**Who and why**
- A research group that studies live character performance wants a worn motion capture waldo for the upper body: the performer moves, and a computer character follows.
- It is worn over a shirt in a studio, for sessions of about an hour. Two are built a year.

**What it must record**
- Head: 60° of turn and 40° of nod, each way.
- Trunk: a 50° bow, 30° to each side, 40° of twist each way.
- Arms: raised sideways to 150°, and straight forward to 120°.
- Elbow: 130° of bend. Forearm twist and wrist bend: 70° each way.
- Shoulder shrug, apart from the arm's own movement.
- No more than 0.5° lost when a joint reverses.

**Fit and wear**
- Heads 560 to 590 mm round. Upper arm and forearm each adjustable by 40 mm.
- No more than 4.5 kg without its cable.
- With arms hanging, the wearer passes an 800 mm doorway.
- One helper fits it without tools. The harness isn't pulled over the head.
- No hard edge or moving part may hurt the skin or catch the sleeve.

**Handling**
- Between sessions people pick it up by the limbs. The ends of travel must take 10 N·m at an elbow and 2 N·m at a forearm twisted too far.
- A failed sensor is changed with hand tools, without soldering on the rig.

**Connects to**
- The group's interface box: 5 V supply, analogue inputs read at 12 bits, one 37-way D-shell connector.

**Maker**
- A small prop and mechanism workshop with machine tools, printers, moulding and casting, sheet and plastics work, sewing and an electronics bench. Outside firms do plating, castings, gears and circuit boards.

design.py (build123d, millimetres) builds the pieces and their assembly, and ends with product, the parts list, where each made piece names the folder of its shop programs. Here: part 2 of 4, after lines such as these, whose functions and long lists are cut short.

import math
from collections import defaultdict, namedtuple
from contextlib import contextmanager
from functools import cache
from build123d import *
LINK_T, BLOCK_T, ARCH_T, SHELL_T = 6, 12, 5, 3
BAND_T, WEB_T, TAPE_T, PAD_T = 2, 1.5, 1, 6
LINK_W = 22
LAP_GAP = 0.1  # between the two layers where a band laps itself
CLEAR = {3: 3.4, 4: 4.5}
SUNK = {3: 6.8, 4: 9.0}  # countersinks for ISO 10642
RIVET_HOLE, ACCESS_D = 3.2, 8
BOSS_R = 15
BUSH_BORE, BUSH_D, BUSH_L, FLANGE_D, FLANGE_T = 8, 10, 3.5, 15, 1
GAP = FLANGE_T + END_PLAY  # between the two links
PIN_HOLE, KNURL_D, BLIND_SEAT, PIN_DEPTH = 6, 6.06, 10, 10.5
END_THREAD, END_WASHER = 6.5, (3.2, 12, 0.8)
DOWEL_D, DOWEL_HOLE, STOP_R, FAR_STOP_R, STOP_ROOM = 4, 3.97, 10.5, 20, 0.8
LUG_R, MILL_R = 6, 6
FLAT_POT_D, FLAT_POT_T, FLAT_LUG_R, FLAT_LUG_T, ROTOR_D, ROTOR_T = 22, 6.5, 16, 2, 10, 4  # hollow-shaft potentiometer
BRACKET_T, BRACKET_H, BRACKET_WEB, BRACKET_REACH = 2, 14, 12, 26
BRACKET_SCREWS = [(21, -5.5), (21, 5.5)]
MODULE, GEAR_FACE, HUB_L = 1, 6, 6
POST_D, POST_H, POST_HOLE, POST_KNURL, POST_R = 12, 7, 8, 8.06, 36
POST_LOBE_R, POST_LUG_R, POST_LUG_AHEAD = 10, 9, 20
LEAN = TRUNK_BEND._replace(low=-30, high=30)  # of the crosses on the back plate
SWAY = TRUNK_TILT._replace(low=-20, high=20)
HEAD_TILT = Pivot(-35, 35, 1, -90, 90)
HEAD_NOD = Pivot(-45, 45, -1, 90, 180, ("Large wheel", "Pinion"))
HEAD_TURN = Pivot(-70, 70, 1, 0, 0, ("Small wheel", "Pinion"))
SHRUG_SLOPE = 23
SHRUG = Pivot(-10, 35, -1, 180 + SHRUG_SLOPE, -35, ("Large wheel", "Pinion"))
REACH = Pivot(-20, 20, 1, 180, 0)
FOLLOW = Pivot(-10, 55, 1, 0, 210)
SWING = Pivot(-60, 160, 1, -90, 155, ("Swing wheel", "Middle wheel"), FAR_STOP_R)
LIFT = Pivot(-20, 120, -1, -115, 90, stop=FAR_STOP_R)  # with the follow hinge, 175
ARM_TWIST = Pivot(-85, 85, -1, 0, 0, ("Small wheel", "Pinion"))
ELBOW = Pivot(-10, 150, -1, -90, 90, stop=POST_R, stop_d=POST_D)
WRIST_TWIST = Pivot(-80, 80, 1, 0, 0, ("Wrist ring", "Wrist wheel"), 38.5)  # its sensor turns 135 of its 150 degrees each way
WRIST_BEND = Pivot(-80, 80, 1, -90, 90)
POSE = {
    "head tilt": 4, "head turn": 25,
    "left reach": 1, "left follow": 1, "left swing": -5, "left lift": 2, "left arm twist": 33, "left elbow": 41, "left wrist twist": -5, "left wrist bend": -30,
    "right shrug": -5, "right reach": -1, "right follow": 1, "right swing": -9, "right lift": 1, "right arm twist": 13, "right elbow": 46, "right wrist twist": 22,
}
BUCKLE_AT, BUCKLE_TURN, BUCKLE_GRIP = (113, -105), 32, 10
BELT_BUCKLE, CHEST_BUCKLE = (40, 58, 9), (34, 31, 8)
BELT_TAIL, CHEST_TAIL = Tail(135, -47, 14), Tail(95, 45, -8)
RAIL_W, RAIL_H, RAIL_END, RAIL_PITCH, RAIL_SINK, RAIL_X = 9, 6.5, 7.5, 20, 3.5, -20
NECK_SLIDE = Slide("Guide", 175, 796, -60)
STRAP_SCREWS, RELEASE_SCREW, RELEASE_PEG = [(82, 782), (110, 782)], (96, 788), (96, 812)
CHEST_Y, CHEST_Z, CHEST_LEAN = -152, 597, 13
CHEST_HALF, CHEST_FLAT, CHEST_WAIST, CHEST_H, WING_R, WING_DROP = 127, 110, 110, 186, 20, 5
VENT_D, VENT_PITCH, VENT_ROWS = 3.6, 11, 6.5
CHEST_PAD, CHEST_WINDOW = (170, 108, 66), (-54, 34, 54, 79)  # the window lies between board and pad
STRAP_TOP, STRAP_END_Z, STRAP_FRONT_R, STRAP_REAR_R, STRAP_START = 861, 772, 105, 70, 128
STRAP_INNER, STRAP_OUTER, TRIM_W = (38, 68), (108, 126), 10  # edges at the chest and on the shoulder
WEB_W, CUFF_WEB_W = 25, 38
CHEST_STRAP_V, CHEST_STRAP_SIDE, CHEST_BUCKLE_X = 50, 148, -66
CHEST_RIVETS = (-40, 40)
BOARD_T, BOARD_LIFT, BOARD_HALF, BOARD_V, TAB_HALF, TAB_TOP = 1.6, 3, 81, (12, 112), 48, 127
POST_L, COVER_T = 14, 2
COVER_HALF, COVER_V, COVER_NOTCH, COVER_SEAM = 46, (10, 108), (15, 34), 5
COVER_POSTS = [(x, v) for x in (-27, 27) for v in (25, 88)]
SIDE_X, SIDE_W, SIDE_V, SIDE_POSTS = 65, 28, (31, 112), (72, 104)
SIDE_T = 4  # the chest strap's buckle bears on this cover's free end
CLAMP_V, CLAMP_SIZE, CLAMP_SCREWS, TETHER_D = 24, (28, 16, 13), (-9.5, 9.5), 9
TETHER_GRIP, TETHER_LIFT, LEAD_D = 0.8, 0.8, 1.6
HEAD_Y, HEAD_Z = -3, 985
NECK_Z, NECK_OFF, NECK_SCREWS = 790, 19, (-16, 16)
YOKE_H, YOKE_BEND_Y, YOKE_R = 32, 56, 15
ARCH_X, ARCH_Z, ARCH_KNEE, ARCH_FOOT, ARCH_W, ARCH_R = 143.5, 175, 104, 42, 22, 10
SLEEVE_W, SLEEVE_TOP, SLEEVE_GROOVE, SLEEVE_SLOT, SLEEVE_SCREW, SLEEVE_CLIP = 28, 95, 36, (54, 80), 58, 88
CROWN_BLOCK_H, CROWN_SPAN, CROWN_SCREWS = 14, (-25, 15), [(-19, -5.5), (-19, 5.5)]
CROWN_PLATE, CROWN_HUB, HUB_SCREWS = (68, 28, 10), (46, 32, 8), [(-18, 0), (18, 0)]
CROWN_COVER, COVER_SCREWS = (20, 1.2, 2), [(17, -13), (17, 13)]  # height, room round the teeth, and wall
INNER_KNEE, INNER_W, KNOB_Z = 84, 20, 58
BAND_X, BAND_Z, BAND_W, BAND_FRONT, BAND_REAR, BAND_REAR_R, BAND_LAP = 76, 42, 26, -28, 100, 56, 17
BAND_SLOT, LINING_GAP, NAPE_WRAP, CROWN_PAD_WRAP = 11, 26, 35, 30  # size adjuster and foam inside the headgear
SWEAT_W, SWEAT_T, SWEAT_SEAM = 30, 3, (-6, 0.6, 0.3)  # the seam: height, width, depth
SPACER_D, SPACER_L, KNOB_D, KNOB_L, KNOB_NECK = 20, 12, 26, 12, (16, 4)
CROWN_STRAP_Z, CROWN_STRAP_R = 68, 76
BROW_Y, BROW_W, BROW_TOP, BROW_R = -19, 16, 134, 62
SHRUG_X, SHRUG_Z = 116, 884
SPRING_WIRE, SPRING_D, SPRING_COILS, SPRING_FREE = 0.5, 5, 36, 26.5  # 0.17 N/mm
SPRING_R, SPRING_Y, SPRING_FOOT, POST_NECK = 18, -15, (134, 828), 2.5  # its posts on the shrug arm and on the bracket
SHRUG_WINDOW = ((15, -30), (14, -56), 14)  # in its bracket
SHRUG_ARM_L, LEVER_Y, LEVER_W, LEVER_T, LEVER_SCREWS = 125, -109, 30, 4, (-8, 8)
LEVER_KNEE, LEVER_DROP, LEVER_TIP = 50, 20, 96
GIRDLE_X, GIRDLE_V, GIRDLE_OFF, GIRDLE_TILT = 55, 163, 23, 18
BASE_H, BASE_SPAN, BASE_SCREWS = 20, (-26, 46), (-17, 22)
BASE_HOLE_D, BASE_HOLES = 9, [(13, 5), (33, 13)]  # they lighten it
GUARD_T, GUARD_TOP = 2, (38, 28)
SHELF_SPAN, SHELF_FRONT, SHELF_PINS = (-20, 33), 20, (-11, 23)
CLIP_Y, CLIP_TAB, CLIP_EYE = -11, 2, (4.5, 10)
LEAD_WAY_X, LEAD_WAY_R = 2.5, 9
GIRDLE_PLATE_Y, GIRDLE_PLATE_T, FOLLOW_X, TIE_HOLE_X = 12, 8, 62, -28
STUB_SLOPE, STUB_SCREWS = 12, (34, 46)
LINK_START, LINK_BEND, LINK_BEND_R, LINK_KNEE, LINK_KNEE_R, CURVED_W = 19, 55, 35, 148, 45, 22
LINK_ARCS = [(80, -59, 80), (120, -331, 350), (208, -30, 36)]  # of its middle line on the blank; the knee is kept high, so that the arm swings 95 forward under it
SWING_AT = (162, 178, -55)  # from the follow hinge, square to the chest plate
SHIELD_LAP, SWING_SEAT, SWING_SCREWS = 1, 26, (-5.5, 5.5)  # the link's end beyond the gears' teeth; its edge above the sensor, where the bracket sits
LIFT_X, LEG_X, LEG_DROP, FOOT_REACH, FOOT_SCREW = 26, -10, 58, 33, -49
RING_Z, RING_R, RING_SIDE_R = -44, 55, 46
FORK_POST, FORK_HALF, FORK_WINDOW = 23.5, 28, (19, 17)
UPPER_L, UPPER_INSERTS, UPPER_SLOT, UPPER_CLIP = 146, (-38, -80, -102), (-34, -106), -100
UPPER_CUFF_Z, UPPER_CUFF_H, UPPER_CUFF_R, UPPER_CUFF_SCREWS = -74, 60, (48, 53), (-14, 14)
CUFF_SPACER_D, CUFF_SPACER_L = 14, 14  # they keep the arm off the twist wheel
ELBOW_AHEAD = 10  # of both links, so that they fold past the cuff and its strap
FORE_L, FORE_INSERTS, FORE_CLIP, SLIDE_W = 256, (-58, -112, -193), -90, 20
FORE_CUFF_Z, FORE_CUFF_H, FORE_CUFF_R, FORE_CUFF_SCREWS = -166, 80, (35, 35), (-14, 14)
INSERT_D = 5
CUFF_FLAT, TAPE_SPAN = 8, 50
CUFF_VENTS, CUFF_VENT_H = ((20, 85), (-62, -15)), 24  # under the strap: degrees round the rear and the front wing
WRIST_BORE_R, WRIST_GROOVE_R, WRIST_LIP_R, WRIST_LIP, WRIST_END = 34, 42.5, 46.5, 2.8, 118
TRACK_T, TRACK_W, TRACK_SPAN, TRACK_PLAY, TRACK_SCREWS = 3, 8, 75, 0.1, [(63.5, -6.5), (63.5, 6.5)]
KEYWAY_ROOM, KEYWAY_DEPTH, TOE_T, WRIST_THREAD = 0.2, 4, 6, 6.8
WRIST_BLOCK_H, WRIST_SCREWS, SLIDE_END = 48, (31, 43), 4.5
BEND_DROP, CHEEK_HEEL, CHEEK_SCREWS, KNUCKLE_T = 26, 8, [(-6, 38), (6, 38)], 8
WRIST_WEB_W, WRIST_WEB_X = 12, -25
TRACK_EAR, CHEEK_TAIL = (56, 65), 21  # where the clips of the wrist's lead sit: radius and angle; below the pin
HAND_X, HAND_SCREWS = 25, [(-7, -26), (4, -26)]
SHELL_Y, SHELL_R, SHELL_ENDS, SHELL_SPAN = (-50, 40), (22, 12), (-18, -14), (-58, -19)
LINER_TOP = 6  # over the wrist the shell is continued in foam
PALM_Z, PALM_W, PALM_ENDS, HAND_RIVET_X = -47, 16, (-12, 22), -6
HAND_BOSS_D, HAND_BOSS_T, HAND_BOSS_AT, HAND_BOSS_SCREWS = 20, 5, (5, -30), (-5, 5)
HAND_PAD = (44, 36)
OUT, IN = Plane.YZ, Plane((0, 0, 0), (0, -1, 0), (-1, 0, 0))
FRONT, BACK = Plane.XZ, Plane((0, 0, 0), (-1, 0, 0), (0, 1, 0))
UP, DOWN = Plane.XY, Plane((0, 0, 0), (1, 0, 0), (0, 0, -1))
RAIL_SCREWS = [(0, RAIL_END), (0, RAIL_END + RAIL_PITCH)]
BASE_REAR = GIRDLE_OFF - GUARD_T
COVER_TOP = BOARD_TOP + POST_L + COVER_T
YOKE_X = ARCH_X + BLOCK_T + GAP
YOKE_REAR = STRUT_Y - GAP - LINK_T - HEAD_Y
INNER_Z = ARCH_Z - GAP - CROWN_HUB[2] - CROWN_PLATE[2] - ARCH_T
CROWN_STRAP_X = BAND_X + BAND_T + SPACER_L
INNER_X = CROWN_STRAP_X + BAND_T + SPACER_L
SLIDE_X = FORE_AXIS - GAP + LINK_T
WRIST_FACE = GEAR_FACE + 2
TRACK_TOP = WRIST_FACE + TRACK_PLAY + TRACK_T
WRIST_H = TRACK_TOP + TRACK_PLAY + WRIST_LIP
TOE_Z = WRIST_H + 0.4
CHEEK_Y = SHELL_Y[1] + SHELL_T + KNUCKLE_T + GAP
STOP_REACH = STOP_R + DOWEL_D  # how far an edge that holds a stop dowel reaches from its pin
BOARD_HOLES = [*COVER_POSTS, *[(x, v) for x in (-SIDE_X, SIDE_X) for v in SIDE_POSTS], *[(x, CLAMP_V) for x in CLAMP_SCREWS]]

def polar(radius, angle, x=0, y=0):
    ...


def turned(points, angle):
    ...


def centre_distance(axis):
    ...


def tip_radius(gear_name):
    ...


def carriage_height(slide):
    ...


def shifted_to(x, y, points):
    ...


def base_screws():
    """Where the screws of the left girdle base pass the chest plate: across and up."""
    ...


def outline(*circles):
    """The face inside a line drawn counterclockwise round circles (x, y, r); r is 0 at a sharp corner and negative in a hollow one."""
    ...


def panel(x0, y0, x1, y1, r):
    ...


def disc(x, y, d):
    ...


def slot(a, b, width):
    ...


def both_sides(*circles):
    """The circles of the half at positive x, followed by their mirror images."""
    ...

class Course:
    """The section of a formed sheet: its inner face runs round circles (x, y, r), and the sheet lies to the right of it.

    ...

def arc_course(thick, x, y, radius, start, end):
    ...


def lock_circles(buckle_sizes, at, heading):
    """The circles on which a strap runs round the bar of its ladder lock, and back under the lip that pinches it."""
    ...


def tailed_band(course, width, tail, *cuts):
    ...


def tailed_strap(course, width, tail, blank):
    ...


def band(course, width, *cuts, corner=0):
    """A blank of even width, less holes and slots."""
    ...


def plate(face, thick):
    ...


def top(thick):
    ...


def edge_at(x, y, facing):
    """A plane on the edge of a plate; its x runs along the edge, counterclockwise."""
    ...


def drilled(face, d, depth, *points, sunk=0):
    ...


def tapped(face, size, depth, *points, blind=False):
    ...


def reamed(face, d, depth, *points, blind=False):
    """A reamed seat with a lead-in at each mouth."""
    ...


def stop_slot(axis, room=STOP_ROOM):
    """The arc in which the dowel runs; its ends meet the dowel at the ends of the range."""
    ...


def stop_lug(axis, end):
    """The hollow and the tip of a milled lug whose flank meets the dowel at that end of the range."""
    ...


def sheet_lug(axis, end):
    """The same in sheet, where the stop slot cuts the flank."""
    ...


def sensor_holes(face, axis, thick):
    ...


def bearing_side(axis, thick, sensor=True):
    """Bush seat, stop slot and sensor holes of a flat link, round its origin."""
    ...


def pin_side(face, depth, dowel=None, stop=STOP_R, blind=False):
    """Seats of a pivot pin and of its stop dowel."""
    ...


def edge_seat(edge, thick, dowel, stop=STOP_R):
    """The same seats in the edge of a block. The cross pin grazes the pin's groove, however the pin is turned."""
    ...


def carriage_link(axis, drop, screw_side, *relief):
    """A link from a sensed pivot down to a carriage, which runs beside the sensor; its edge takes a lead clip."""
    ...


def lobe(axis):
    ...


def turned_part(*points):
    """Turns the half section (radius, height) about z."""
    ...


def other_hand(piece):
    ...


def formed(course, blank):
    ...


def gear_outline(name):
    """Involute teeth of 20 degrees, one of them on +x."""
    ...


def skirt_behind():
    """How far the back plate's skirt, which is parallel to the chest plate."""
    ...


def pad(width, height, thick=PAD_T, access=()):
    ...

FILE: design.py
def chest_course():
    return Course(SHELL_T, *both_sides((-CHEST_HALF, SHELL_T + WING_DROP, 0), (-CHEST_FLAT, SHELL_T + WING_R, WING_R)))


def chest_blank():
    middle = chest_course().length / 2
    face = outline(*both_sides((14, 9, 0), (14, 0, 0), (middle - 26, 26, 26), (middle - 40, 62, 40), (CHEST_WAIST + 40, 142, -40), (CHEST_WAIST - 10, CHEST_H - 10, 10)))
    screws = [(side * x, up) for side in (-1, 1) for x, up in base_screws()]
    vents = []
    for row in range(1, int(CHEST_H / VENT_ROWS)):
        for column in range(-12, 13):
            x, up = (column + row % 2 / 2) * VENT_PITCH, row * VENT_ROWS
            under_board = abs(x) < BOARD_HALF and BOARD_V[0] < up < BOARD_V[1] or abs(x) < TAB_HALF and up < TAB_TOP and up > BOARD_V[0]
            on_strap = abs(x) > STRAP_INNER[0] - 4 and up > STRAP_START + 6
            clear = all(math.dist((x, up), spot) > 8 for spot in screws)
            if not under_board and not on_strap and clear and face.is_inside((x, up)) and face.outer_wire().distance_to((x, up, 0)) > VENT_D / 2 + SHELL_T:
                vents.append(disc(x, up, VENT_D))
    return Face(face.outer_wire(), [v.outer_wire() for v in (*vents, panel(*CHEST_WINDOW, 10))]).moved(Pos(middle, 0))


def make_chest_plate():
    with BuildPart() as part:
        add(chest_course().form(chest_blank()))
        drilled(FRONT, CLEAR[3], SHELL_T, *[(side * x, up) for side in (-1, 1) for x, up in base_screws()])
        drilled(BACK.offset(SHELL_T), CLEAR[3], SHELL_T, *BOARD_HOLES, sunk=SUNK[3])
    return part.part


def chest_strap_course():
    """Drawn upside down, so that it ends at its ladder lock as the belt does."""
    buckle_at, free = (-CHEST_BUCKLE_X, -COVER_TOP), CHEST_BUCKLE[0] / 2 - BUCKLE_GRIP
    half = (BOARD_HALF + 3, 20 - COVER_TOP, 20), (CHEST_STRAP_SIDE - 40, 36, 40), (CHEST_STRAP_SIDE - 85, skirt_behind() - WEB_T - 85, 85)
    return Course(WEB_T, (buckle_at[0] + free, -COVER_TOP, 0), *both_sides(*half), *lock_circles(CHEST_BUCKLE, buckle_at, 0))


def chest_strap_blank():
    course = chest_strap_course()
    return tailed_band(course, WEB_W, CHEST_TAIL, *[disc(course.find(x, skirt_behind()), 0, RIVET_HOLE) for x in CHEST_RIVETS])


def make_chest_strap():
    return tailed_strap(chest_strap_course(), WEB_W, CHEST_TAIL, chest_strap_blank())


# ================================================================ electronics
def board_outline():
    return outline(*both_sides((BOARD_HALF - 3, BOARD_V[0] + 3, 3), (BOARD_HALF - 3, BOARD_V[1] - 3, 3), (TAB_HALF + 2, BOARD_V[1] + 2, -2), (TAB_HALF - 3, TAB_TOP - 3, 3)))


def make_chest_board():
    with BuildPart() as part:
        extrude(board_outline(), BOARD_T, dir=(0, 0, 1))
        drilled(Plane.XY.offset(BOARD_T), 3.2, BOARD_T, *BOARD_HOLES)
    return part.part


def make_centre_cover():
    """One of its two halves."""
    (low, high), (notch, deep), seam = COVER_V, COVER_NOTCH, COVER_SEAM / 2
    with BuildPart() as part:
        plate(outline(
            (seam + 2, deep + 2, 2), (notch - 2, deep - 2, -2), (notch + 2, low + 2, 2), (COVER_HALF - 5, low + 5, 5), (COVER_HALF - 5, high - 5, 5), (seam + 2, high - 2, 2)), COVER_T)
        drilled(top(COVER_T), CLEAR[3], COVER_T, *[(x, v) for x, v in COVER_POSTS if x > 0])
    return part.part


def make_side_cover():
    with BuildPart() as part:
        plate(panel(-SIDE_W / 2, SIDE_V[0], SIDE_W / 2, SIDE_V[1], 4), SIDE_T)
        drilled(top(SIDE_T), CLEAR[3], SIDE_T, *[(0, v) for v in SIDE_POSTS])
    return part.part


def clamp_outline():
    width, length, _ = CLAMP_SIZE
    return panel(-width / 2, -length / 2, width / 2, length / 2, 3)


def make_tether_clamp():
    height = CLAMP_SIZE[2]
    with BuildPart() as part:
        extrude(clamp_outline(), height, dir=(0, 0, 1))
        extrude(panel(-TETHER_D / 2, -20, TETHER_D / 2, 20, 0).moved(Pos(0, 0, height)), TETHER_D - TETHER_GRIP, dir=(0, 0, -1), mode=Mode.SUBTRACT)
        tapped(UP.offset(height), 3, height, *[(x, 0) for x in CLAMP_SCREWS])
    return part.part


def make_clamp_cap():
    with BuildPart() as part:
        plate(clamp_outline(), COVER_T)
        drilled(top(COVER_T), CLEAR[3], COVER_T, *[(x, 0) for x in CLAMP_SCREWS])
    return part.part


# ================================================================ head
def make_neck_bracket():
    """Stands a cross off the back plate: one for the neck, one for the spine."""
    half = NECK_SCREWS[1] + 4
    with BuildPart() as part:
        plate(outline((0, 0, BOSS_R + 1), (2 - NECK_OFF, half, 2), (2 - NECK_OFF, -half, 2), (-6, 4 - BRACKET_REACH, 4), (6, 4 - BRACKET_REACH, 4)), LINK_T)
        bearing_side(LEAN, LINK_T)
        tapped(edge_at(-NECK_OFF, 0, 180), 3, 8, *[(z, 0) for z in NECK_SCREWS], blind=True)
    return part.part


def make_mast_plate():
    screws = shifted_to(-RAIL_X, NECK_SLIDE.foot - NECK_Z, RAIL_SCREWS)
    with BuildPart() as part:
        plate(outline((0, 0, BOSS_R + 1), (-RAIL_X, screws[0][1] - RAIL_END, 6), (*screws[1], 6), (-5, BRACKET_REACH - 5, 5)), LINK_T)
        bearing_side(SWAY, LINK_T)
        tapped(top(LINK_T), 3, LINK_T, *screws)
    return part.part


def make_strut_plate():
    """Carries the head's tilt axis on the neck's carriage."""
    return carriage_link(HEAD_TILT, HEAD_Z - carriage_height(NECK_SLIDE), -1)


def yoke_course():
    run = YOKE_REAR - YOKE_R - YOKE_BEND_Y
    return Course(LINK_T, *both_sides((YOKE_X, -YOKE_H / 2, 0), (YOKE_X - YOKE_R, YOKE_BEND_Y, YOKE_R), (YOKE_X - YOKE_R - run, YOKE_REAR - YOKE_R, YOKE_R)))


def yoke_blank():
    end, r = yoke_course().length, YOKE_H / 2
    return slot((r, 0), (end - r, 0), YOKE_H) - stop_slot(HEAD_NOD).moved(Pos(end - r, 0))


def make_head_yoke():
    with BuildPart() as part:
        add(yoke_course().form(yoke_blank()))
        for side in (OUT, IN):
            reamed(side.offset(YOKE_X + LINK_T), BUSH_D, LINK_T, (0, 0))
        sensor_holes(IN.offset(YOKE_X + LINK_T), HEAD_NOD, LINK_T)
        pin_side(BACK.offset(YOKE_REAR + LINK_T), LINK_T, HEAD_TILT.dowel)
    return part.part


def make_arch_sleeve():
    half, groove = SLEEVE_W / 2, ARCH_W / 2 + 0.3
    with BuildPart() as part:
        plate(outline((0, 0, half), *both_sides((half - 1, SLEEVE_TOP - 1, 1))), BLOCK_T)
        extrude(panel(-groove, SLEEVE_GROOVE, groove, 2 * SLEEVE_TOP, 4).moved(Pos(0, 0, BLOCK_T / 2)), ARCH_T, dir=(0, 0, -1), mode=Mode.SUBTRACT)
        extrude(slot(*[(0, y) for y in SLEEVE_SLOT], CLEAR[4]), BLOCK_T, dir=(0, 0, 1), both=True, mode=Mode.SUBTRACT)
        pin_side(top(BLOCK_T), BLOCK_T, HEAD_NOD.dowel)
        tapped(edge_at(-half, SLEEVE_CLIP, 180), 3, 7, (0, -ARCH_T / 2), blind=True)
    return part.part


def arch_course(x, foot, knee, crest):
    rise = crest - ARCH_R - knee
    return Course(ARCH_T, *both_sides((x, foot, 0), (x - ARCH_R, knee, ARCH_R), (x - ARCH_R - rise, crest - ARCH_R, ARCH_R)))


def outer_arch_course():
    return arch_course(ARCH_X, ARCH_FOOT, ARCH_KNEE, ARCH_Z)


def outer_arch_blank():
    return band(outer_arch_course(), ARCH_W, corner=4)


def make_outer_arch():
    course = outer_arch_course()
    with BuildPart() as part:
        add(course.form(outer_arch_blank()))
        crest = Plane((0, ARCH_Z + ARCH_T, 0), (1, 0, 0), (0, 1, 0))
        reamed(crest, BUSH_D, ARCH_T, (0, 0))
        reamed(crest, DOWEL_HOLE, ARCH_T, polar(STOP_R, HEAD_TURN.dowel))
        drilled(FRONT.offset(-ARCH_Z), CLEAR[3], ARCH_T, *CROWN_SCREWS, sunk=SUNK[3])
        for along in (SLEEVE_SCREW - ARCH_FOOT, course.length - SLEEVE_SCREW + ARCH_FOOT):
            drilled(course.at(along), INSERT_D, ARCH_T, (0, 0))
    return part.part


def make_crown_block():
    with BuildPart() as part:
        plate(panel(CROWN_SPAN[0], -14, CROWN_SPAN[1], 14, 3), CROWN_BLOCK_H)
        drilled(top(CROWN_BLOCK_H), BUSH_BORE + 1, CROWN_BLOCK_H, (0, 0))
        reamed(top(CROWN_BLOCK_H), DOWEL_HOLE, CROWN_BLOCK_H, polar(STOP_R, HEAD_TURN.dowel))
        drilled(top(CROWN_BLOCK_H), CLEAR[3], CROWN_BLOCK_H, *CROWN_SCREWS)
    return part.part


def make_crown_bracket():
    with BuildPart() as part:
        plate(panel(CROWN_SPAN[0], -BOSS_R - 3, lobe(HEAD_TURN)[0] + 13, BOSS_R + 3, 4), LINK_T)
        reamed(top(LINK_T), BUSH_D, LINK_T, (0, 0))
        sensor_holes(top(LINK_T), HEAD_TURN, LINK_T)
        tapped(top(LINK_T), 3, LINK_T, *CROWN_SCREWS, *COVER_SCREWS)
    return part.part


def make_crown_cover():
    """Keeps fingers and hair out of the head turn's gears. Its screws pass the waist between wheel and pinion."""
    height, room, wall = CROWN_COVER
    wheel, pinion = (tip_radius(name) + room for name in HEAD_TURN.gears)
    apart = centre_distance(HEAD_TURN)
    with BuildPart() as part:
        extrude(outline((0, 0, wheel + wall), (apart, 0, pinion + wall)), height, dir=(0, 0, 1))
        for x, r in ((0, wheel), (apart, pinion)):
            extrude(disc(x, 0, 2 * r), height - wall, dir=(0, 0, 1), mode=Mode.SUBTRACT)
        drilled(UP.offset(height), CLEAR[3], height, *COVER_SCREWS)
    return part.part


def make_crown_hub():
    """The stop slot is on this side of the axis, next to the dowel in the outer arch."""
    length, width, thick = CROWN_HUB
    with BuildPart() as part:
        plate(panel(-length / 2, -width / 2, length / 2, width / 2, 10) - stop_slot(HEAD_TURN), thick)
        pin_side(top(thick), thick)
        tapped(top(thick), 3, thick, *HUB_SCREWS)
    return part.part


def make_crown_plate():
    length, width, thick = CROWN_PLATE
    with BuildPart() as part:
        plate(panel(-length / 2, -width / 2, length / 2, width / 2, 4), thick)
        drilled(top(thick), END_WASHER[1] + 0.5, thick, (0, 0))
        drilled(top(thick), CLEAR[3], thick, *HUB_SCREWS)
    return part.part


def inner_arch_course():
    return arch_course(INNER_X, KNOB_Z - INNER_W / 2, INNER_KNEE, INNER_Z)


def knob_strip(course):
    """A strip with round ends, and the places of the two knob screws on it."""
    ends = (INNER_W / 2, 0), (course.length - INNER_W / 2, 0)
    return slot(*ends, INNER_W), ends


def inner_arch_blank():
    return knob_strip(inner_arch_course())[0]


def make_inner_arch():
    course = inner_arch_course()
    blank, ends = knob_strip(course)
    with BuildPart() as part:
        add(course.form(blank))
        drilled(Plane((0, INNER_Z, 0), (1, 0, 0), (0, -1, 0)), CLEAR[3], ARCH_T, *HUB_SCREWS, sunk=SUNK[3])
        for end in ends:
            drilled(course.at(*end), CLEAR[4], ARCH_T, (0, 0))
    return part.part


def crown_strap_course():
    side = (CROWN_STRAP_X, KNOB_Z - INNER_W / 2, 0), (CROWN_STRAP_X - 10, KNOB_Z + 12, 10)
    circles = both_sides(*side)
    return Course(BAND_T, *circles[:2], (0, CROWN_STRAP_Z, CROWN_STRAP_R), *circles[2:])


def crown_strap_blank():
    face, ends = knob_strip(crown_strap_course())
    return face.cut(*[disc(*end, CLEAR[4]) for end in ends])


def make_crown_strap():
    return formed(crown_strap_course(), crown_strap_blank())


def brow_strap_course():
    x = BAND_X + BAND_T
    return Course(BAND_T, *both_sides((x, BAND_Z - BAND_W / 2, 0), (x - BROW_R, BROW_TOP - BROW_R, BROW_R)))


def brow_strap_blank():
    course = brow_strap_course()
    holes = [disc(along, 0, CLEAR[3]) for along in (BAND_W / 2, course.length - BAND_W / 2)]
    return band(course, BROW_W, *holes, corner=4)


def make_brow_strap():
    return formed(brow_strap_course(), brow_strap_blank())


def band_circles(out=0):
    """Round the right side, the forehead and the left side; the left end laps outside the right."""
    x, y = BAND_X - BAND_REAR_R, BAND_REAR - BAND_REAR_R
    return (-x, y, BAND_REAR_R + out), (0, BAND_FRONT, BAND_X + out), (x, y + BAND_T + LAP_GAP, BAND_REAR_R + out)


def headband_course():
    return Course(BAND_T, (BAND_LAP, BAND_REAR, 0), *band_circles(), (-BAND_LAP, BAND_REAR + BAND_T + LAP_GAP, 0))


def eared_band(course, width, knob_hole, brow_hole):
    """A strip round the head, with an ear for each knob screw and a hole for each screw of the brow strap."""
    end, half, rise = course.length, width / 2, KNOB_Z - BAND_Z
    knobs = [course.find(side * BAND_X, 0) for side in (1, -1)]
    ears = [circle for s in knobs for circle in ((s + 16, half + 5, -5), (s, rise, half - 3), (s - 16, half + 5, -5))]
    face = outline((end - 4, 4 - half, 4), (end - 4, half - 4, 4), *ears, (4, half - 4, 4), (4, 4 - half, 4))
    return face.cut(*[disc(s, rise, knob_hole) for s in knobs], *[disc(course.find(side * BAND_X, BROW_Y), 0, brow_hole) for side in (1, -1)])


def headband_blank():
    course = headband_course()
    slots = [slot((s - BAND_SLOT, 0), (s + BAND_SLOT, 0), CLEAR[4]) for s in (BAND_LAP, course.length - BAND_LAP)]  # size adjuster
    return eared_band(course, BAND_W, CLEAR[4], CLEAR[3]).cut(*slots)


def make_headband():
    return formed(headband_course(), headband_blank())


def sweatband_course():
    return arc_course(SWEAT_T, 0, BAND_FRONT, BAND_X + BAND_T, 182, 358)


def sweatband_blank():
    return band(sweatband_course(), SWEAT_W)


def make_sweatband():
    height, width, depth = SWEAT_SEAM
    radius = BAND_X + BAND_T + SWEAT_T
    with BuildPart() as part:
        add(sweatband_course().form(sweatband_blank()))
        seam = disc(0, BAND_FRONT, 2 * (radius + depth)) - disc(0, BAND_FRONT, 2 * (radius - depth))
        extrude(seam.moved(Pos(0, 0, height)), width / 2, both=True, mode=Mode.SUBTRACT)
    return part.part


def lining_course():
    """It ends short of the band's inner end, so that the adjuster can close."""
    right, front, left = band_circles(-SWEAT_T)
    return Course(SWEAT_T, (left[0], right[1] + right[2], 0), right, front, left, (*polar(left[2], 90 - LINING_GAP, *left[:2]), 0))


def lining_blank():
    course = lining_course()
    screw_at = course.legs[0].length / 2
    return eared_band(course, SWEAT_W, ACCESS_D, ACCESS_D) - slot((screw_at - BAND_SLOT, 0), (screw_at + BAND_SLOT, 0), ACCESS_D)


def make_band_lining():
    """The sweatband's inner half. It lies between band and skin all round, and the screws' heads are sunk in it."""
    return formed(lining_course(), lining_blank())


def top_pad_course(x, y, radius, wrap):
    """Foam inside a strip that has a flat between two bends."""
    return Course(SWEAT_T, *both_sides((*polar(radius - SWEAT_T, 90 - wrap, x, y), 0), (x, y, radius - SWEAT_T)))


def nape_pad_course():
    x, y, radius = band_circles(-SWEAT_T)[0]
    return top_pad_course(-x, y, radius, NAPE_WRAP)


def nape_pad_blank():
    return band(nape_pad_course(), SWEAT_W, corner=6)


def make_nape_pad():
    """Covers the adjuster's screw and the gap in the lining; only its right end is glued."""
    return formed(nape_pad_course(), nape_pad_blank())


def crown_pad_course():
    return top_pad_course(BAND_X + BAND_T - BROW_R, BROW_TOP - BROW_R, BROW_R, CROWN_PAD_WRAP)


def crown_pad_blank():
    return band(crown_pad_course(), BROW_W, corner=4)


def make_crown_pad():
    """Under the brow strap, where the gimbal's weight rests on the head."""
    return formed(crown_pad_course(), crown_pad_blank())


SPACER_SECTION = [(0, 0), (SPACER_D / 2 - 0.5, 0), (SPACER_D / 2, 0.5), (SPACER_D / 2, SPACER_L - 0.5), (SPACER_D / 2 - 0.5, SPACER_L), (0, SPACER_L)]


def make_spacer():
    with BuildPart() as part:
        turned_part(*SPACER_SECTION)
        drilled(Plane.XY.offset(SPACER_L), CLEAR[4], SPACER_L, (0, 0))
    return part.part


KNOB_SECTION = [
    (0, 0), (KNOB_D / 2 - 1, 0), (KNOB_D / 2, 1), (KNOB_D / 2, KNOB_L - KNOB_NECK[1] - 1), (KNOB_D / 2 - 1, KNOB_L - KNOB_NECK[1]),
    (KNOB_NECK[0] / 2 - 1, KNOB_L), (0, KNOB_L)]


def make_head_knob():
    with BuildPart() as part:
        turned_part(*KNOB_SECTION)
        tapped(Plane.XY.offset(KNOB_L), 4, KNOB_L, (0, 0))
    return part.part


# ================================================================ shrug lever and girdle
def on_shrug_bracket(*points):
    return [(SHRUG_X - x, z - SHRUG_Z) for x, z in points]


def make_shrug_bracket():
    """Stays on its shoulder strap; the back plate hangs on its peg."""
    inner, outer, screw, peg, post = on_shrug_bracket(*STRAP_SCREWS, RELEASE_SCREW, RELEASE_PEG, SPRING_FOOT)
    with BuildPart() as part:
        plate(outline((0, 0, BOSS_R + 1), (-12, -36, -12), (*post, 6), (-4, -76, -10), (*outer, 6), (*inner, 6), (48, -56, -20), lobe(SHRUG)) - slot(*SHRUG_WINDOW), LINK_T)
        bearing_side(SHRUG, LINK_T)
        tapped(top(LINK_T), 3, LINK_T, inner, outer)
        drilled(top(LINK_T), INSERT_D, LINK_T, screw)
        reamed(top(LINK_T), DOWEL_HOLE, LINK_T, peg, post)
    return part.part


def make_shrug_arm():
    side, tip, lug = BLOCK_T / 2 - 1, 1 - SHRUG_ARM_L, SPRING_Y - 5
    with BuildPart() as part:
        plate(outline((side, tip, 1), (side + 9, lug - 10, -8), (STOP_REACH - 2, lug + 1, 2), (STOP_REACH - 1, -1, 1), (-side, -1, 1), (-side, tip, 1)), BLOCK_T)
        edge_seat(edge_at(0, 0, 90), BLOCK_T, 180)
        reamed(edge_at(STOP_REACH, SPRING_Y, 0), DOWEL_HOLE, PIN_DEPTH, (0, 0), blind=True)
        tapped(top(BLOCK_T), 3, BLOCK_T, *[(0, LEVER_Y + y) for y in LEVER_SCREWS])
    return part.part


def spring_ends(angle):
    """Where the shrug spring hooks on: the bracket's post and the arm's, in x and z."""
    return Vector(SPRING_FOOT), Vector(polar(SPRING_R, angle - SHRUG_SLOPE, SHRUG_X, SHRUG_Z))


def spring_length():
    foot, head = spring_ends(POSE["right shrug"])
    return round((head - foot).length - DOWEL_D - 0.5)


def make_shrug_spring():
    """Keeps the lever down on the shoulder with 40 to 85 N mm, against 15 to 30 of drag in sensor and bushes."""
    return ring(SPRING_D - 2 * SPRING_WIRE, SPRING_D, spring_length())


def lever_course():
    high, low = BLOCK_T / 2, BLOCK_T / 2 - LEVER_DROP
    return Course(LEVER_T, (LEVER_TIP, low, 0), (LEVER_KNEE + 22, low + 9, -9), (LEVER_KNEE, high - 5, 5), (-10, high, 0))


def lever_blank():
    return band(lever_course(), LEVER_W, corner=6)


def make_shrug_lever():
    course = lever_course()
    with BuildPart() as part:
        add(course.form(lever_blank()))
        drilled(course.at(course.find(0, 0)), CLEAR[3], LEVER_T, *[(0, y) for y in LEVER_SCREWS])
    return part.part


def make_shrug_pad():
    with BuildPart() as part:
        plate(panel(-10, -13, 10, 13, 5), SHELL_T)
    return part.part


def make_girdle_base():
    inner, outer = BASE_SPAN
    way = (LEAD_WAY_X + 10, BASE_REAR - 1, 1), (LEAD_WAY_X, BASE_REAR + 2, -LEAD_WAY_R), (LEAD_WAY_X - 10, BASE_REAR - 1, 1)
    with BuildPart() as part:
        plate(outline((outer - 1, BASE_REAR - 1, 1), *way, (inner + 1, BASE_REAR - 1, 1), (inner + 6, 0, 6), (2, -2, 8), (outer - 4, 12, 4)), BASE_H)
        pin_side(top(BASE_H), BASE_H, REACH.dowel)
        drilled(top(BASE_H), BASE_HOLE_D, BASE_H, *BASE_HOLES)
        tapped(edge_at(0, BASE_REAR, 90), 3, 9, *[(-x, 0) for x in BASE_SCREWS], blind=True)
    return part.part


def make_girdle_guard():
    """Keeps the shirt out of the reach sensor."""
    (inner, outer), low = BASE_SPAN, -GAP - BASE_H
    with BuildPart() as part:
        plate(outline((outer - 2, low + 2, 2), (outer - 4, GUARD_TOP[1] - 4, 4), (inner + 4, GUARD_TOP[0] - 4, 4), (inner + 2, low + 2, 2)), GUARD_T)
        drilled(top(GUARD_T), CLEAR[3], GUARD_T, *[(x, low + BASE_H / 2) for x in BASE_SCREWS])
    return part.part


def make_left_girdle_shelf():
    inner, outer = SHELF_SPAN
    with BuildPart() as part:
        plate(outline((outer - 3, 3 - SHELF_FRONT, 3), (outer - 7, 4, 7), (0, 0, BOSS_R), (inner + 8, 2, 8), (inner + 3, 3 - SHELF_FRONT, 3)), BLOCK_T)
        bearing_side(REACH, BLOCK_T)
        drilled(DOWN.offset(BLOCK_T / 2), CLEAR[3], BLOCK_T, *[(x, GIRDLE_PLATE_Y + GIRDLE_PLATE_T / 2) for x in SHELF_PINS], sunk=SUNK[3])
        tapped(edge_at(outer, CLIP_Y, 0), 3, 7, (0, 0), blind=True)
    return part.part


def make_right_girdle_shelf():
    return other_hand(make_left_girdle_shelf())

def make_girdle_plate():
    inner, thick = SHELF_SPAN[0] - FOLLOW_X, GIRDLE_PLATE_T
    with BuildPart() as part:
        plate(outline((0, 0, BOSS_R), (inner + 2, BOSS_R - 4, 4), (inner - 1, 1 - BOSS_R, 1)), thick)
        pin_side(top(thick), thick, 180 - FOLLOW.dowel)
        drilled(top(thick), CLEAR[3], thick, (TIE_HOLE_X, 0))
        tapped(edge_at(0, -BOSS_R, -90), 3, 10, *[(x - FOLLOW_X, 0) for x in SHELF_PINS], blind=True)
    return part.part


def make_link_stub():
    """Bushes, stop slot and sensor are on this side of the follow hinge, out of sight behind the girdle plate."""
    screws = [polar(x, 180 + GIRDLE_TILT - STUB_SLOPE) for x in STUB_SCREWS]
    with BuildPart() as part:
        plate(outline((0, 0, BOSS_R + 1), (*screws[1], 8)), LINK_T)
        bearing_side(FOLLOW, LINK_T, sensor=False)
        tapped(top(LINK_T), 3, LINK_T, polar(FLAT_LUG_R, FOLLOW.sensor))
        drilled(top(LINK_T), CLEAR[4], LINK_T, *screws)
    return part.part


def swing_sensor_at():
    """Behind and above the swing's pin."""
    return polar(centre_distance(SWING), 180 - SWING.sensor)


def link_course():
    x = SWING_AT[0] - LINK_T
    return Course(LINK_T, (LINK_START, GAP, 0), (LINK_BEND, GAP + LINK_BEND_R, LINK_BEND_R), (x - LINK_KNEE_R, LINK_KNEE, LINK_KNEE_R), (x, SWING_AT[1] + 70, 0))


def link_blank():
    """It stays high while it is over the arm, and drops to the pin outboard of it. Its end is a smooth shield between the sleeve and both gears."""
    course = link_course()
    along, drop, half = course.find(*SWING_AT[:2]), SWING_AT[2], CURVED_W / 2
    x, y = 3, (LINK_START + 3) * math.tan(math.radians(STUB_SLOPE))
    (back, up), (wheel, pinion) = swing_sensor_at(), (tip_radius(name) + SHIELD_LAP for name in SWING.gears)
    shield = [(0, 0, wheel), (back, up, pinion), (back + LINK_W / 2, up + SWING_SEAT - 6, 6), (18, up + SWING_SEAT + 10, -10)]
    shield = [(*shifted_to(along, drop, turned([(a, b)], CHEST_LEAN))[0], r) for a, b, r in shield]
    below, above = ([(a, b, half + side * r) for a, b, r in LINK_ARCS] for side in (-1, 1))
    face = outline((x, y + 3 - half, 3), *below, *shield, *above[::-1], (x, y + half - 3, 3))
    return face - stop_slot(SWING._replace(sense=-1, dowel=180 - SWING.dowel + CHEST_LEAN)).moved(Pos(along, drop))


def make_left_shoulder_link():
    upright, (back, up) = Pos(SWING_AT) * Rot(CHEST_LEAN, 0, 0), swing_sensor_at()
    with BuildPart() as part:
        add(link_course().form(link_blank()))
        drilled(FRONT.offset(LINK_T - GAP), CLEAR[4], LINK_T, *[polar(x, STUB_SLOPE) for x in STUB_SCREWS])
        reamed(Plane(upright * IN.offset(LINK_T).location), BUSH_D, LINK_T, (0, 0))
        tapped(Plane(upright * Pos(-LINK_T / 2, back, up + SWING_SEAT)), 3, 8, *[(0, y) for y in SWING_SCREWS], blind=True)
    return part.part


def make_right_shoulder_link():
    return other_hand(make_left_shoulder_link())


# ================================================================ arm
def make_shoulder_knuckle():
    """Lift is stopped on two lugs, and swing by a dowel in the link's slot, both well out from their pins."""
    inner, low = LIFT_X - GAP - GEAR_FACE, -SWING.stop - DOWEL_D
    with BuildPart() as part:
        plate(outline(
            (inner - 1, low, 1), (inner - 1, 10, 1), (7, BRACKET_REACH - 3, 4), *stop_lug(LIFT, LIFT.high), (0, 0, BOSS_R - 2), *stop_lug(LIFT, LIFT.low)), BLOCK_T)
        reamed(top(BLOCK_T), BUSH_D, BLOCK_T, (0, 0))
        sensor_holes(top(BLOCK_T), LIFT, BLOCK_T)
        edge_seat(edge_at(inner, 0, 0), BLOCK_T, 180, SWING.stop)
    return part.part


def make_lift_arm():
    """Its foot reaches in under the swing wheel and the link, and holds the arm loop clear of both."""
    toe, far = FOOT_REACH - 1, -LEG_X - STOP_REACH
    with BuildPart() as part:
        plate(outline(
            (0, 0, BOSS_R), (*polar(LIFT.stop, LIFT.dowel), LUG_R), (far - 20, -46, -20), (far + 1, 1 - LEG_DROP, 1), (FOOT_REACH - 4, 4 - LEG_DROP, 4),
            (toe, FOOT_SCREW + 5, 1), (14, -29, -7)), BLOCK_T)
        pin_side(top(BLOCK_T), BLOCK_T, LIFT.dowel, LIFT.stop)
        edge_seat(edge_at(-LEG_X, -LEG_DROP, -90), BLOCK_T, 180)
        tapped(edge_at(FOOT_REACH, FOOT_SCREW, 0), 4, 10, (0, 0), blind=True)
    return part.part


def ring_course():
    """The loop round the top of the arm; both ends lap under one screw at the origin."""
    outer, inner = -WEB_T, -2 * WEB_T - LAP_GAP
    return Course(WEB_T, (inner, -7, 0), (inner - RING_SIDE_R, 8, RING_SIDE_R), (inner - RING_R, 0, RING_R), (outer - RING_SIDE_R, -8, RING_SIDE_R), (outer, 7, 0))


def ring_blank():
    course = ring_course()
    return band(course, WEB_W, *[disc(along, FOOT_SCREW - RING_Z, CLEAR[4]) for along in (7, course.length - 7)])


def make_arm_loop():
    return formed(ring_course(), ring_blank())


def make_twist_bracket():
    with BuildPart() as part:
        plate(outline(lobe(ARM_TWIST), (0, FORK_POST, 6), (0, 0, BOSS_R + 1), (0, -FORK_POST, 6)), LINK_T)
        bearing_side(ARM_TWIST, LINK_T)
        drilled(top(LINK_T), CLEAR[3], LINK_T, (0, FORK_POST), (0, -FORK_POST))
    return part.part


def make_upper_arm_fork():
    half, deep = FORK_WINDOW
    side = [
        (LINK_W / 2 + 12, -48, -12), (FORK_HALF - 10, -22, 10), (FORK_HALF, -LINK_T, 0), (half, -LINK_T, 0), (half - 4, 4 - LINK_T - deep, -4)]
    with BuildPart() as part:
        plate(outline((0, UPPER_INSERTS[-1], LINK_W / 2), *both_sides(*side)), LINK_T)
        tapped(edge_at(0, -LINK_T, 90), 3, 8, (FORK_POST, 0), (-FORK_POST, 0), blind=True)
        drilled(top(LINK_T), INSERT_D, LINK_T, *[(0, z) for z in UPPER_INSERTS])
        tapped(top(LINK_T), 3, LINK_T, *[(0, UPPER_CUFF_Z + z) for z in UPPER_CUFF_SCREWS])
    return part.part


def make_elbow_link():
    """The slot and the fork's inserts set the upper arm from 4 shorter to 46 longer. The forearm's post is stopped on two lugs, well out from the pin."""
    line, side = ELBOW_AHEAD, LINK_W / 2
    ends, head = [(line, UPPER_L + z) for z in UPPER_SLOT], (line, UPPER_L + UPPER_INSERTS[0], side)
    straight, bent = sheet_lug(ELBOW, ELBOW.low), sheet_lug(ELBOW, ELBOW.high)
    with BuildPart() as part:
        plate(outline(
            (0, 0, BOSS_R + 1), straight, (line + side + 40, 4, -40), head, (line - side - 12, bent[1] + 20, -12), bent) - slot(*ends, CLEAR[4]), LINK_T)
        bearing_side(ELBOW, LINK_T)
        tapped(edge_at(line + side, UPPER_L + UPPER_CLIP, 0), 3, side, (0, 0))
    return part.part


def make_forearm_link():
    line, side, post = ELBOW_AHEAD, LINK_W / 2, polar(ELBOW.stop, ELBOW.dowel)
    with BuildPart() as part:
        plate(outline((0, 0, BOSS_R + 1), (*post, POST_LOBE_R), (line - side - 20, post[1] - 22, -20), (line, FORE_INSERTS[-1], side), (line, -12, side)), LINK_T)
        pin_side(top(LINK_T), LINK_T)
        reamed(top(LINK_T), POST_HOLE, LINK_T, post)
        drilled(top(LINK_T), INSERT_D, LINK_T, *[(line, z) for z in FORE_INSERTS])
        tapped(top(LINK_T), 3, LINK_T, *[(line, FORE_CUFF_Z + z) for z in FORE_CUFF_SCREWS])
        tapped(edge_at(line + side, FORE_CLIP, 0), 3, 7, (0, 0), blind=True)
    return part.part


def make_forearm_slide():
    """The slot and the link's inserts set the forearm from 6 shorter to 54 longer."""
    screws, ends = [(0, z - FORE_L) for z in WRIST_SCREWS], [(0, z) for z in FORE_INSERTS[::2]]
    with BuildPart() as part:
        plate(slot(ends[0], (0, screws[0][1] - SLIDE_END + SLIDE_W / 2), SLIDE_W) - slot(*ends, CLEAR[4]), LINK_T)
        tapped(top(LINK_T), 3, LINK_T, *screws)
    return part.part


Cuff = namedtuple("Cuff", "radii height screws ends spacer")
UPPER_CUFF = Cuff(UPPER_CUFF_R, UPPER_CUFF_H, UPPER_CUFF_SCREWS, (150, 205), CUFF_SPACER_L)
FORE_CUFF = Cuff(FORE_CUFF_R, FORE_CUFF_H, FORE_CUFF_SCREWS, (175, 230), 0)


def cuff_circles(cuff, out=0):
    """The rear and the front wing; the cuff lies against its link or its spacers at x = 0."""
    return [(-SHELL_T - r, side * CUFF_FLAT, r + out) for r, side in zip(cuff.radii, (1, -1))]


def cuff_course(cuff):
    rear, front = cuff_circles(cuff)
    return Course(SHELL_T, (*polar(front[2], cuff.ends[1], *front[:2]), 0), front, rear, (*polar(rear[2], cuff.ends[0], *rear[:2]), 0))


def cuff_blank(cuff):
    course = cuff_course(cuff)
    spans = [[course.find(*polar(r, angle, x, y)) for angle in span] for (x, y, r), span in zip(cuff_circles(cuff), CUFF_VENTS)]
    return band(course, cuff.height, *[panel(a, -CUFF_VENT_H / 2, b, CUFF_VENT_H / 2, 8) for a, b in spans], corner=12)


def cuff_rivet(cuff):
    """Where the strap is riveted to the rear wing: the plane on the cuff's inner face, looking out."""
    x, y, r = cuff_circles(cuff)[0]
    return Plane((*polar(r, 100, x, y), 0), (0, 0, 1), (*polar(1, 100), 0))


def arm_cuff(cuff):
    with BuildPart() as part:
        add(cuff_course(cuff).form(cuff_blank(cuff)))
        drilled(IN.offset(SHELL_T), CLEAR[3], SHELL_T, *[(0, z) for z in cuff.screws], sunk=SUNK[3])
        drilled(cuff_rivet(cuff).offset(SHELL_T), RIVET_HOLE, SHELL_T + 1, (0, 0))
    return part.part


def tape_course(cuff):
    return arc_course(TAPE_T, *cuff_circles(cuff, SHELL_T)[1], cuff.ends[1] + 12, cuff.ends[1] + 12 + TAPE_SPAN)


def tape_blank(cuff):
    return band(tape_course(cuff), cuff.height - 12, corner=4)


def cuff_strap_course(cuff):
    """The strap runs round both wings and the links, and laps itself on the outer link."""
    rear, front = cuff_circles(cuff, SHELL_T)
    lap, side, stack = WEB_T + LAP_GAP, LINK_W / 2, cuff.spacer + 2 * LINK_T
    return Course(
        WEB_T, (stack, 3 - side, 0), (stack - 2, side, 2), rear, (*front[:2], front[2] + TAPE_T),
        (stack + lap - 4, 1 - side, 4), (stack + lap, side - 2, 0))


def cuff_strap_blank(cuff):
    course, rivet = cuff_strap_course(cuff), cuff_rivet(cuff).origin
    return band(course, CUFF_WEB_W, disc(course.find(rivet.X, rivet.Y), 0, RIVET_HOLE))


def make_upper_cuff():
    return arm_cuff(UPPER_CUFF)


def make_forearm_cuff():
    return arm_cuff(FORE_CUFF)


def make_upper_hook_tape():
    return formed(tape_course(UPPER_CUFF), tape_blank(UPPER_CUFF))


def make_forearm_hook_tape():
    return formed(tape_course(FORE_CUFF), tape_blank(FORE_CUFF))


def make_upper_cuff_strap():
    return formed(cuff_strap_course(UPPER_CUFF), cuff_strap_blank(UPPER_CUFF))


def make_forearm_cuff_strap():
    return formed(cuff_strap_course(FORE_CUFF), cuff_strap_blank(FORE_CUFF))


# ================================================================ wrist and hand
def make_wrist_block():
    """Its tab lies on the slide, its shelf carries track and sensor, and its toe holds the dowel that keeps the ring in the track."""
    outer, shelf, toe, sensor = SLIDE_X + LINK_T, TRACK_TOP + LINK_T, TOE_Z + TOE_T, centre_distance(WRIST_TWIST)
    tip, end, r = WRIST_BORE_R + 1, sensor + 10, MILL_R
    with BuildPart() as part:
        plate(outline(
            (end, TRACK_TOP + 1, 1), (end, shelf - 1, 1), (outer + r, shelf + r, -r), (outer - 1, WRIST_BLOCK_H - 1, 1), (SLIDE_X + 1, WRIST_BLOCK_H - 1, 1),
            (SLIDE_X - r, toe + r, -r), (tip, toe - 1, 1), (tip, TOE_Z + 1, 1), (WRIST_LIP_R, TOE_Z - r, -r), (WRIST_LIP_R + r + 1, TRACK_TOP + 1, 1)), SLIDE_W)
        drilled(edge_at(outer, 0, 0), CLEAR[3], LINK_T, *[(z, 0) for z in WRIST_SCREWS])
        reamed(edge_at(WRIST_TWIST.stop, TOE_Z, -90), DOWEL_HOLE, TOE_T, (0, 0))
        sensor_holes(edge_at(0, TRACK_TOP, -90), WRIST_TWIST, LINK_T)
        tapped(edge_at(0, TRACK_TOP, -90), 3, LINK_T, *TRACK_SCREWS)
    return part.part


def make_wrist_plate():
    """The fixed track round the back of the wrist; its inner edge runs in the ring's groove. It has an ear for a lead clip at each end, and so serves either hand."""
    inner, end = WRIST_GROOVE_R + 2 * TRACK_PLAY, TRACK_SCREWS[0][0] + 2
    ears = [polar(TRACK_EAR[0], side * TRACK_EAR[1]) for side in (-1, 1)]
    with BuildPart() as part:
        with BuildSketch(UP.offset(-TRACK_T / 2)):
            SlotArc(Edge.make_circle(inner + TRACK_W / 2, start_angle=-TRACK_SPAN, end_angle=TRACK_SPAN), TRACK_W)
            add(outline((end, -8, 4), (end, 8, 4), (inner - 2, 20, 0), (inner - 2, -20, 0)) - disc(0, 0, 2 * inner + TRACK_W))
            for ear in ears:
                add(slot((0, 0), ear, 10) - disc(0, 0, 2 * inner + TRACK_W))
            add(disc(centre_distance(WRIST_TWIST), 0, 16), mode=Mode.SUBTRACT)
        extrude(amount=TRACK_T)
        tapped(top(TRACK_T), 3, TRACK_T, *ears)
        drilled(DOWN.offset(TRACK_T / 2), CLEAR[3], TRACK_T, *TRACK_SCREWS, sunk=SUNK[3])
    return part.part


def ring_end(side):
    """The plane on an end of the wrist ring, at the screw of the wrist strap."""
    return Plane((*polar((WRIST_BORE_R + WRIST_GROOVE_R) / 2, side * WRIST_END), WRIST_H / 2), z_dir=(*polar(1, side * (WRIST_END + 90)), 0))


def make_wrist_ring():
    """An open gear ring that turns about the forearm's own axis; the wrist goes in through its gap."""
    gap = outline((0, 0, 0), *[(*polar(3 * WRIST_LIP_R, side * WRIST_END), 0) for side in (1, -1)])
    with BuildPart() as part:
        extrude(gear_outline("Wrist ring"), WRIST_FACE, dir=(0, 0, 1))
        extrude(disc(0, 0, 2 * WRIST_GROOVE_R), WRIST_H, dir=(0, 0, 1))
        extrude(disc(0, 0, 2 * WRIST_LIP_R).moved(Pos(0, 0, WRIST_H)), WRIST_LIP, dir=(0, 0, -1))
        extrude(disc(0, 0, 2 * WRIST_BORE_R), WRIST_H, dir=(0, 0, 1), mode=Mode.SUBTRACT)
        extrude(gap, WRIST_H, dir=(0, 0, 1), mode=Mode.SUBTRACT)
        extrude(stop_slot(WRIST_TWIST, KEYWAY_ROOM).moved(Pos(0, 0, WRIST_H)), KEYWAY_DEPTH, dir=(0, 0, -1), mode=Mode.SUBTRACT)
        for side in (-1, 1):  # so that one ring serves either hand
            tapped(DOWN, 3, WRIST_THREAD, *[(x, side * y) for x, y in CHEEK_SCREWS], blind=True)
            tapped(ring_end(side), 3, WRIST_THREAD, (0, 0), blind=True)
    return part.part


def make_wrist_cheek():
    """Its heel lies under the ring, on the little finger's side, and its tail takes a lead clip."""
    side, reach = LINK_W / 2, CHEEK_Y + LINK_T / 2 - WRIST_BORE_R + 0.5
    with BuildPart() as part:
        face = outline((0, -CHEEK_TAIL, 6), *both_sides((0, 0, BOSS_R + 1), (side - 1, BEND_DROP - 1, 1)))
        plate(face, LINK_T)
        extrude(face & panel(-LINK_W, BEND_DROP - CHEEK_HEEL, LINK_W, BEND_DROP, 0), reach, dir=(0, 0, -1))
        reamed(top(LINK_T), BUSH_D, LINK_T, (0, 0))
        extrude(stop_slot(WRIST_BEND), LINK_T, dir=(0, 0, 1), both=True, mode=Mode.SUBTRACT)
        tapped(top(LINK_T), 3, WRIST_THREAD, *turned(BRACKET_SCREWS, WRIST_BEND.sensor), blind=True)
        tapped(top(LINK_T), 3, LINK_T, (0, -CHEEK_TAIL))
        drilled(edge_at(0, BEND_DROP - CHEEK_HEEL, -90), CLEAR[3], CHEEK_HEEL, *[(x, y - CHEEK_Y - LINK_T / 2) for x, y in CHEEK_SCREWS], sunk=SUNK[3])
    return part.part


def make_hand_knuckle():
    screws = [(-x, z) for x, z in HAND_SCREWS]
    with BuildPart() as part:
        plate(outline((0, 0, BOSS_R), (*screws[1], 6), (*screws[0], 6)), KNUCKLE_T)
        pin_side(top(KNUCKLE_T), KNUCKLE_T, WRIST_BEND.dowel)
        tapped(top(KNUCKLE_T), 3, KNUCKLE_T, *screws)
    return part.part


def shell_circles(out=0):
    """The thumb side and the little finger's side of the hand shell."""
    return [(HAND_X - SHELL_T - r, y - math.copysign(r, y), r + out) for y, r in zip(SHELL_Y, SHELL_R)]


def shell_course():
    return Course(SHELL_T, (SHELL_ENDS[0], SHELL_Y[0], 0), *shell_circles(), (SHELL_ENDS[1], SHELL_Y[1], 0))


def shell_blank():
    """Open at the thumb. It ends so far below the bend axis that its edge stays off the wrist in full extension."""
    end, (low, high) = shell_course().length, SHELL_SPAN
    return outline((end - 5, low + 5, 5), (end - 5, high - 5, 5), (30, high - 6, 6), (8, high, -16), (4, high - 20, 4), (5, low + 5, 5))


def hand_boss_screws():
    return [(HAND_BOSS_AT[0] + y, HAND_BOSS_AT[1]) for y in HAND_BOSS_SCREWS]


def make_left_hand_shell():
    with BuildPart() as part:
        add(shell_course().form(shell_blank()))
        drilled(FRONT.offset(-SHELL_Y[1]), CLEAR[3], SHELL_T, *HAND_SCREWS, sunk=SUNK[3])
        drilled(FRONT.offset(SHELL_T - SHELL_Y[0]), RIVET_HOLE, SHELL_T, (HAND_RIVET_X, PALM_Z))
        drilled(BACK.offset(SHELL_T + SHELL_Y[1]), RIVET_HOLE, SHELL_T, (-HAND_RIVET_X, PALM_Z))
        drilled(OUT.offset(HAND_X - SHELL_T).reverse(), CLEAR[3], SHELL_T, *[(y, -z) for y, z in hand_boss_screws()], sunk=SUNK[3])
    return part.part


def make_right_hand_shell():
    return other_hand(make_left_hand_shell())


def liner_course():
    thumb, finger = shell_circles(-SHELL_T)
    return Course(SHELL_T, (thumb[0], thumb[1] - thumb[2], 0), thumb, (thumb[0] + thumb[2], finger[1], 0))


def liner_blank():
    end, low = liner_course().length, SHELL_SPAN[0]
    return outline((end - 4, low + 4, 4), (end - 8, LINER_TOP - 8, 8), (10, LINER_TOP - 5, 5), (-12, -14, -20), (6, low + 18, 4), (6, low + 4, 4))


def make_left_hand_liner():
    """Foam that covers the boss's screws and the shell's edge, and runs on over the wrist, where it folds as the hand bends back."""
    return formed(liner_course(), liner_blank())


def make_right_hand_liner():
    return other_hand(make_left_hand_liner())


def make_hand_boss():
    """Its screws come from inside, and are flush at both ends."""
    with BuildPart() as part:
        plate(disc(0, 0, HAND_BOSS_D), HAND_BOSS_T)
        tapped(top(HAND_BOSS_T), 3, HAND_BOSS_T, *[(y, 0) for y in HAND_BOSS_SCREWS])
    return part.part


def make_hand_pad():
    return pad(*HAND_PAD)


def palm_strap_course():
    thumb, finger = shell_circles(SHELL_T)
    palm = (SHELL_ENDS[1] - 1, SHELL_Y[1] + SHELL_T - 8, 8), (SHELL_ENDS[0] - 1, SHELL_Y[0] - SHELL_T + 4, 4)
    return Course(WEB_T, (HAND_X, PALM_ENDS[1], 0), finger, *palm, thumb, (HAND_X, PALM_ENDS[0], 0))


def palm_strap_blank():
    course = palm_strap_course()
    return band(course, PALM_W, *[disc(course.find(HAND_RIVET_X, y), 0, RIVET_HOLE) for y in SHELL_Y])


def wrist_strap_course():
    """From one end of the ring round the inside of the wrist to the other."""
    bend = 2 * WEB_T
    half = (*polar(WRIST_GROOVE_R, WRIST_END), 0), (*polar(bend, WRIST_END + 90, *polar(WRIST_BORE_R, WRIST_END)), -bend), (WRIST_WEB_X + 40, 0, 40)
    return Course(WEB_T, *half, *[(x, -y, r) for x, y, r in half[1::-1]])


def wrist_strap_blank():
    course, end = wrist_strap_course(), (WRIST_GROOVE_R - WRIST_BORE_R) / 2
    return band(course, WRIST_WEB_W, disc(end, 0, CLEAR[3]), disc(course.length - end, 0, CLEAR[3]))


def make_palm_strap():
    return formed(palm_strap_course(), palm_strap_blank())


def make_wrist_strap():
    return formed(wrist_strap_course(), wrist_strap_blank())


# ================================================================ bought pieces
def hex_socket(height, across, depth):
    with BuildSketch(Plane.XY.offset(height), mode=Mode.PRIVATE) as key:
        RegularPolygon(across / 2, 6, major_radius=False)
    extrude(key.sketch, -depth, mode=Mode.SUBTRACT)


def shank(d, length):
    return [(0, -length), (0.39 * d, -length), (d / 2, 0.12 * d - length)]


def screw(standard, d, length):
    with BuildPart() as part:
        if standard == "ISO4762":
            head = {3: 5.5, 4: 7}[d] / 2
            turned_part(*shank(d, length), (d / 2, 0), (head, 0), (head, 0.9 * d), (head - 0.25, d), (0, d))
            hex_socket(d, {3: 2.5, 4: 3}[d], 0.55 * d)
        elif standard == "ISO7380":
            turned_part(*shank(d, length), (d / 2, 0), (0.95 * d, 0), (0.95 * d, 0.08 * d), (0.86 * d, 0.22 * d), (0.42 * d, 0.55 * d), (0, 0.55 * d))
            hex_socket(0.55 * d, {3: 2, 4: 2.5}[d], 0.35 * d)
        elif standard == "ISO10642":
            turned_part(*shank(d, length), (d / 2, -0.62 * d), (1.12 * d, 0), (0, 0))
            hex_socket(0, {3: 2, 4: 2.5}[d], 0.4 * d)
        else:
            turned_part(*shank(d, length), (d / 2, 0), (0, 0))
            hex_socket(0, d / 2, d / 2)
    return part.part


def thumb_screw(d, length, head, height):
    with BuildPart() as part:
        turned_part(*shank(d, length), (d / 2, 0), (head / 2 - 0.6, 0), (head / 2, 0.6), (head / 2, height - 1), (head / 2 - 1, height), (0, height))
        with PolarLocations(head / 2 + 0.3, 12):
            Cylinder(0.9, height, align=(Align.CENTER, Align.CENTER, Align.MIN), mode=Mode.SUBTRACT)
    return part.part


def grooved_pin(d, length):
    r, lead = d / 2, d / 10
    with BuildPart() as part:
        turned_part((0, 0), (r - lead, 0), (r, lead), (r, length - lead), (r - lead, length), (0, length))
    return part.part


def spring_post(length):
    """Grooved pin with a neck for a spring's hook, DIN 1469."""
    with BuildPart() as part:
        add(grooved_pin(DOWEL_D, length))
        extrude((disc(0, 0, 2 * DOWEL_D) - disc(0, 0, 2.8)).moved(Pos(0, 0, length - POST_NECK)), 0.7, both=True, mode=Mode.SUBTRACT)
    return part.part
